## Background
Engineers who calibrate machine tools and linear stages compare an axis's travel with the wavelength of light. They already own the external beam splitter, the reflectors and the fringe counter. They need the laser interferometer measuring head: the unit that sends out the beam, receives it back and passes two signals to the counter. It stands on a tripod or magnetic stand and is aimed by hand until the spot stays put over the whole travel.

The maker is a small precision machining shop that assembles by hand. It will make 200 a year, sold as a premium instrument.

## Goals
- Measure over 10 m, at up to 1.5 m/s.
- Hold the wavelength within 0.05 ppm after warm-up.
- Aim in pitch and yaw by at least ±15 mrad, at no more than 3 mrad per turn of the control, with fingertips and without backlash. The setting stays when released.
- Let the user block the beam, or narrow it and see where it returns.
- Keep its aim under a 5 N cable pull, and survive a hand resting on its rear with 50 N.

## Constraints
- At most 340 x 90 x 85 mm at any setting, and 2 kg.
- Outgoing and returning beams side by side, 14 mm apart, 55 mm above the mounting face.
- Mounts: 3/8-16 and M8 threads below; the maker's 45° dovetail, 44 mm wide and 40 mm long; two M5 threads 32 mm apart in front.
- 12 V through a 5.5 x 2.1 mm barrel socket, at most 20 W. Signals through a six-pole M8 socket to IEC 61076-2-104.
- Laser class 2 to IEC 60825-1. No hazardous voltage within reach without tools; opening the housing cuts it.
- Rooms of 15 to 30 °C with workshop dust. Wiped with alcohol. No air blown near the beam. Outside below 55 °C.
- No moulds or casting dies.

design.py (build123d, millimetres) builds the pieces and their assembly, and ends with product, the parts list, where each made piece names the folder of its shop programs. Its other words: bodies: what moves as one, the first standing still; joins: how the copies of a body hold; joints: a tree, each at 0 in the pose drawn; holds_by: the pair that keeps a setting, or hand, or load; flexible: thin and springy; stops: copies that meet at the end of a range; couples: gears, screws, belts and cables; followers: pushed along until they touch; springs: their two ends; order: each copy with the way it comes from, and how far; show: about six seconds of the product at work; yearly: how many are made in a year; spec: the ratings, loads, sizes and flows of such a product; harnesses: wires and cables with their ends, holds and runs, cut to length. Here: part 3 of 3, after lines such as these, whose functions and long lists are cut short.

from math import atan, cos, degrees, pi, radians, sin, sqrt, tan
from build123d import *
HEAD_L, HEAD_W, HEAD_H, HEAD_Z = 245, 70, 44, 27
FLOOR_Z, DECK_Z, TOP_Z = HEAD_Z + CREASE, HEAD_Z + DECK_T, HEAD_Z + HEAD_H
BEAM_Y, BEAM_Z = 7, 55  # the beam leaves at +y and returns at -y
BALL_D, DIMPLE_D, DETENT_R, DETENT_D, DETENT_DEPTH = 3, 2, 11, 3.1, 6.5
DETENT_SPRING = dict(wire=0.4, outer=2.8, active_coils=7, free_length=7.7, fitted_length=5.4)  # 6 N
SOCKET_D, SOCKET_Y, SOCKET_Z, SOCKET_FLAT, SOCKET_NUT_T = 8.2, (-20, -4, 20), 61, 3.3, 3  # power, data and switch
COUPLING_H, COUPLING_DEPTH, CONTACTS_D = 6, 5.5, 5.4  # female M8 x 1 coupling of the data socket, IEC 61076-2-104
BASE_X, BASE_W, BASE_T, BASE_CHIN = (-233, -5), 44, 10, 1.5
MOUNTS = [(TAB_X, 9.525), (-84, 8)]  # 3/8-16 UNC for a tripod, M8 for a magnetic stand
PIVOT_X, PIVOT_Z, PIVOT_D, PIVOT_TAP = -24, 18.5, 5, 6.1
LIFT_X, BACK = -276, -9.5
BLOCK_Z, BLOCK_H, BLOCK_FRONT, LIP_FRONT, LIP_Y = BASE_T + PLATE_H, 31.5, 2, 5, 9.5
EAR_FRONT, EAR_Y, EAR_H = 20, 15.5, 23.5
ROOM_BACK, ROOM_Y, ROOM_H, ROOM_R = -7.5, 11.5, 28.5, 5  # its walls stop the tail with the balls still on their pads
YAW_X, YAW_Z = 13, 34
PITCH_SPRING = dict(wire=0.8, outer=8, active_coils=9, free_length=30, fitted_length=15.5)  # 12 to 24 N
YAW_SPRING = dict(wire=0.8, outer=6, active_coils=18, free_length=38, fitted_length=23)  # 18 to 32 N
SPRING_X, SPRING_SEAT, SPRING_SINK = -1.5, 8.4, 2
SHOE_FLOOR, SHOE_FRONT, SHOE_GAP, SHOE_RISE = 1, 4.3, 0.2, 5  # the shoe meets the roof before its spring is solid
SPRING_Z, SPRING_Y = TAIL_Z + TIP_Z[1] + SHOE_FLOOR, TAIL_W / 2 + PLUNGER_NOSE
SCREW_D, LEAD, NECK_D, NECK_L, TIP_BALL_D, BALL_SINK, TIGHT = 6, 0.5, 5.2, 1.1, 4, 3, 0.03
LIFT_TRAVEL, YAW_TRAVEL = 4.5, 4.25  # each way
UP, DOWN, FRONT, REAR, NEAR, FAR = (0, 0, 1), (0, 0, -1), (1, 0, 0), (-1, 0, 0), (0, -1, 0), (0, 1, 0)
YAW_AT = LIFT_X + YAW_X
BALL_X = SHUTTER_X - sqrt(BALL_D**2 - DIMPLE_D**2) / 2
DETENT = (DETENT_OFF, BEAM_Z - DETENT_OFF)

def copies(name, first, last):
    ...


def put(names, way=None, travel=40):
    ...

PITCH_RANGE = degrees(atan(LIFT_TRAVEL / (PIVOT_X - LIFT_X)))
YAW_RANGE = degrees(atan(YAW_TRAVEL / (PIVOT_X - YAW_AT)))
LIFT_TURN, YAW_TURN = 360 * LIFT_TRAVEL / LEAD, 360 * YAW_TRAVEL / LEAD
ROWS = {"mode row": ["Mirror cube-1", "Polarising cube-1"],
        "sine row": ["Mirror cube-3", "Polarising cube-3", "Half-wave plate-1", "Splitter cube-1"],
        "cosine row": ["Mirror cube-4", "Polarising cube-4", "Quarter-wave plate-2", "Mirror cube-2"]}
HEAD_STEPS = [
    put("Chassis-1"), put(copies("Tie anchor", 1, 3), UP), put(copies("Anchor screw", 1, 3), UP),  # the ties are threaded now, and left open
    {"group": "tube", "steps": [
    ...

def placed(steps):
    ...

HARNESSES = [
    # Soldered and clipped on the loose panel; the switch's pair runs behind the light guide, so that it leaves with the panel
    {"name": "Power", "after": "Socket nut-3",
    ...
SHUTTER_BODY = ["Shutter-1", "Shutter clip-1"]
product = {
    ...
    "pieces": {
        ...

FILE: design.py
        "Tip ball": {"bought": "BALL 4"}, "Detent ball": {"bought": "BALL 3"}, "Shutter clip": {"bought": "DIN6799 3.2"},
        "Swivel wave washer": {"bought": "DIN137 M6"},
        "Pivot wave washer": {"bought": "multi-turn wave spring washer, bore 8, shaft 5, free 3.8, 30 N at 2.5", "material": "stainless spring steel 301",
                              "finish": "stainless steel", "grams": 0.2},
        "Pivot washer": {"bought": "NYLON M5"}, "Board washer": {"bought": "NYLON M3"},
    },
    "bodies": {
        "stage": ["Base-1"],
        "swivel": ["Swivel-1", "Pivot screw-1", "Pivot screw-2", "Pivot washer-1", "Pivot wave washer-1"],
        "head": [name for name in placed(HEAD_STEPS) if name not in SHUTTER_BODY + ["Detent ball-1"]],
        "shutter": SHUTTER_BODY,
        "detent": ["Detent ball-1"],
        "pitch knob": ["Pitch knob-1", "Lift nut-1", "Pitch drag ring-1", "Set screw-1"],
        "lift": ["Lift screw-1", "Tip ball-1", "Guide pin-1", "Stop washer-1", "Stop screw-1"],
        "yaw knob": ["Yaw knob-1", "Yaw screw-1", "Set screw-2", "Tip ball-2"],
        # each spring stands between two bodies, and is listed with its moving end
        "shoe": ["Spring shoe-1", "Pitch spring-1"],
        "plunger": ["Plunger-1", "Yaw spring-1"],
    },
    "joins": [
        ["Yaw bush-1", "Rear block-1", "press"], ["Tip ball-1", "Lift screw-1", "press"], ["Tip ball-2", "Yaw screw-1", "press"], ["Guide pin-1", "Lift screw-1", "press"],
        # epoxy on metal and acrylic, optical cement on the optics, silicone at tube, ballast and anode guard, their own adhesive on heater, coupler clip and label
        *[[name, holder, "glue"] for holder, names in {
            "Tail-1": ["Pad-1", "Pad-2"], "Cover-1": ["Status window-1", "Laser label-1"], "Front cap-1": ["Beam window-1", "Beam window-2", "Shutter seat-1"],
            "Laser tube-1": ["Heater-1", "Tube bed-1", "Tube bed-2"], "Tube carrier-1": ["Tube bed-1"], "Tube carrier-2": ["Tube bed-2"],
            "Ballast holder-1": ["Ballast resistor-1"], "Rear panel-1": ["Panel seal-1"], "Status window-1": ["Light guide-1"],
            "Sampler bracket-1": ROWS["mode row"], "Optics block-1": ROWS["sine row"] + ROWS["cosine row"] + ["Receiver lens-1", "Anode guard-1"],
            "Polariser cell-1": ["Diverging lens-1", "Polarising cube-2"], "Polarising cube-2": ["Quarter-wave plate-1"],
            "Lens barrel-1": ["Collimating lens-1"], "High-voltage module-1": ["Coupler clip-1"]}.items() for name in names],
        *[[a, b, "glue"] for row in ROWS.values() for a, b in zip(row, row[1:])],
        *[[name, "Signal board-1", "solder"] for name in copies("Interlock switch", 1, 2)],
        ["Panel switch-1", "Control board-1", "solder"],
        ["Cathode clip-1", "Laser tube-1", "clamp"], ["Anode cap-1", "Laser tube-1", "press"],
        ["Coupler clip-1", "Coupler socket-1", "clamp"], ["Coupler plug-1", "Coupler socket-1", "press"],
    ],
    "joints": [
        {"name": "yaw", "type": "hinge", "on": "stage", "moves": "swivel", "at": (PIVOT_X, 0, PIVOT_Z), "axis": UP, "range": [-YAW_RANGE, YAW_RANGE]},
        {"name": "pitch", "type": "hinge", "on": "swivel", "moves": "head", "at": (PIVOT_X, 0, PIVOT_Z), "axis": FAR, "range": [-PITCH_RANGE, PITCH_RANGE]},
        {"name": "pitch knob", "type": "hinge", "on": "stage", "moves": "pitch knob", "at": (LIFT_X, 0, BASE_T), "axis": UP, "range": [-LIFT_TURN, LIFT_TURN]},
        {"name": "lift", "type": "slide", "on": "stage", "moves": "lift", "at": (LIFT_X, 0, BLOCK_Z), "axis": UP, "range": [-LIFT_TRAVEL, LIFT_TRAVEL]},
        {"name": "yaw knob", "type": "screw", "on": "stage", "moves": "yaw knob", "at": (YAW_AT, -EAR_Y, YAW_Z), "axis": FAR, "pitch": LEAD, "range": [-YAW_TURN, YAW_TURN]},
        {"name": "shoe", "type": "slide", "on": "stage", "moves": "shoe", "at": (LIFT_X + SPRING_X, 0, SPRING_Z), "axis": UP, "range": [-LIFT_TRAVEL, SHOE_RISE]},
        {"name": "plunger", "type": "slide", "on": "stage", "moves": "plunger", "at": (YAW_AT, ROOM_Y, YAW_Z), "axis": FAR, "range": [-YAW_TRAVEL, YAW_TRAVEL + 0.1]},
        # 0 and 180 open, 90 aiming beam and target, -90 closed
        {"name": "shutter", "type": "hinge", "on": "head", "moves": "shutter", "at": (0, 0, BEAM_Z), "axis": FRONT, "holds_by": ["Detent ball-1", "Shutter-1"]},
        {"name": "detent", "type": "slide", "on": "head", "moves": "detent", "at": (BALL_X, *DETENT), "axis": FRONT, "range": [-0.4, 0]},
    ],
    "stops": [
        {"joint": "lift", "at": -LIFT_TRAVEL, "between": ["Lift screw-1", "Lift nut-1"]},
        {"joint": "lift", "at": LIFT_TRAVEL, "between": ["Stop washer-1", "Lift nut-1"]},
        {"joint": "yaw knob", "at": -YAW_TURN, "between": ["Yaw screw-1", "Yaw bush-1"]},
        {"joint": "yaw knob", "at": YAW_TURN, "between": ["Yaw knob-1", "Yaw bush-1"]},
        {"joint": "shoe", "at": SHOE_RISE, "between": ["Spring shoe-1", "Rear block-1"]},
    ],
    "couples": [{"follows": "lift", "drive": "pitch knob", "ratio": -LEAD / 360, "between": ["Lift screw-1", "Lift nut-1"]}],
    "followers": [
        {"joint": "pitch", "between": ["Pad-1", "Tip ball-1"], "toward": -1},
        {"joint": "yaw", "between": ["Pad-2", "Tip ball-2"], "toward": 1},
        {"joint": "shoe", "between": ["Spring shoe-1", "Tail-1"], "toward": -1},
        {"joint": "plunger", "between": ["Plunger-1", "Tail-1"], "toward": -1},
        {"joint": "detent", "between": ["Detent ball-1", "Shutter-1"], "toward": 1},
    ],
    "springs": [
        {"copy": "Pitch spring-1", "from": ["shoe", (LIFT_X + SPRING_X, 0, SPRING_Z)], "to": ["stage", (LIFT_X + SPRING_X, 0, SPRING_Z + PITCH_SPRING["fitted_length"])]},
        {"copy": "Yaw spring-1", "from": ["plunger", (YAW_AT, SPRING_Y, YAW_Z)], "to": ["stage", (YAW_AT, SPRING_Y + YAW_SPRING["fitted_length"], YAW_Z)]},
        {"copy": "Detent spring-1", "from": ["head", (-DETENT_DEPTH, *DETENT)], "to": ["detent", (DETENT_SPRING["fitted_length"] - DETENT_DEPTH, *DETENT)]},
    ],
    "harnesses": HARNESSES,
    "order": [
        put("Base-1"), put("Tail plate-1", UP), put(copies("Plate screw", 1, 2), DOWN),
        {"group": "lift nut", "steps": [put("Lift nut-1"), put("Pitch drag ring-1", DOWN)]}, put("@lift nut", UP), put("Pitch knob-1", DOWN), put("Set screw-1", REAR),
        {"group": "lift screw", "steps": [put("Lift screw-1"), put("Tip ball-1", UP), put("Guide pin-1", REAR)]}, put("@lift screw", UP),
        put("Stop washer-1", DOWN), put("Stop screw-1", DOWN),
        put("Thrust washer-1", UP), put("Swivel-1", UP), put("Swivel wave washer-1", UP), put("Swivel screw-1", UP),
        put("Pivot washer-1", FAR), {"group": "head", "steps": HEAD_STEPS}, put("@head", UP),
        put("Pivot screw-1", NEAR), put("Pivot wave washer-1", FAR), put("Pivot screw-2", FAR),
        put("Spring shoe-1", UP), put("Pitch spring-1", UP),
        {"group": "rear block", "steps": [
            put("Rear block-1"),
            {"group": "yaw adjuster", "steps": [
                put("Yaw bush-1"), put("Yaw drag ring-1", NEAR),
                {"group": "yaw screw", "steps": [put("Yaw screw-1"), put("Tip ball-2", FAR)]}, put("@yaw screw", FAR)]},
            put("@yaw adjuster", NEAR), put("Yaw knob-1", NEAR), put("Set screw-2", REAR)]},  # a hollow ram presses on the bush's flange
        put("@rear block", UP, 60), put(copies("Block screw", 1, 2), UP),
        put("Plunger-1", FAR), put("Yaw spring-1", FAR), put("Spring plug-1", FAR),
    ],
    "show": [
        {"light": True, "seconds": 0.5},
        {"move": {"shutter": 90}, "seconds": 0.8},
        {"move": {"pitch knob": -LIFT_TURN}, "seconds": 1.3},
        {"move": {"yaw knob": YAW_TURN}, "seconds": 1.3},
        {"move": {"pitch knob": 0, "yaw knob": 0}, "seconds": 1.3},
        {"move": {"shutter": 0}, "seconds": 0.8},
    ],
    "spec": {
        "size": [300, 72, TOP_Z], "grams": 1650, "volts": 12, "watts": 16, "range_c": [15, 30], "hot": {"Heater-1": 70},
        "mates": [["Base-1", name, (x, 0, 0), DOWN] for name, (x, _) in zip(("3/8-16", "M8"), MOUNTS)]
                 + [["Data socket-1", "M8x1", (-HEAD_L - COUPLING_H, SOCKET_Y[1], SOCKET_Z), REAR]],
        "work": [{"drive": "pitch knob", "by": "finger", "out": "pitch", "travel": 2}, {"drive": "yaw knob", "by": "finger", "out": "yaw", "travel": 2}],
        "loads": [{"joint": "pitch knob", "newton_metres": 0.15}, {"joint": "yaw knob", "newton_metres": 0.15}],  # running; the stops are sized for 1 and 0.7
    },
}
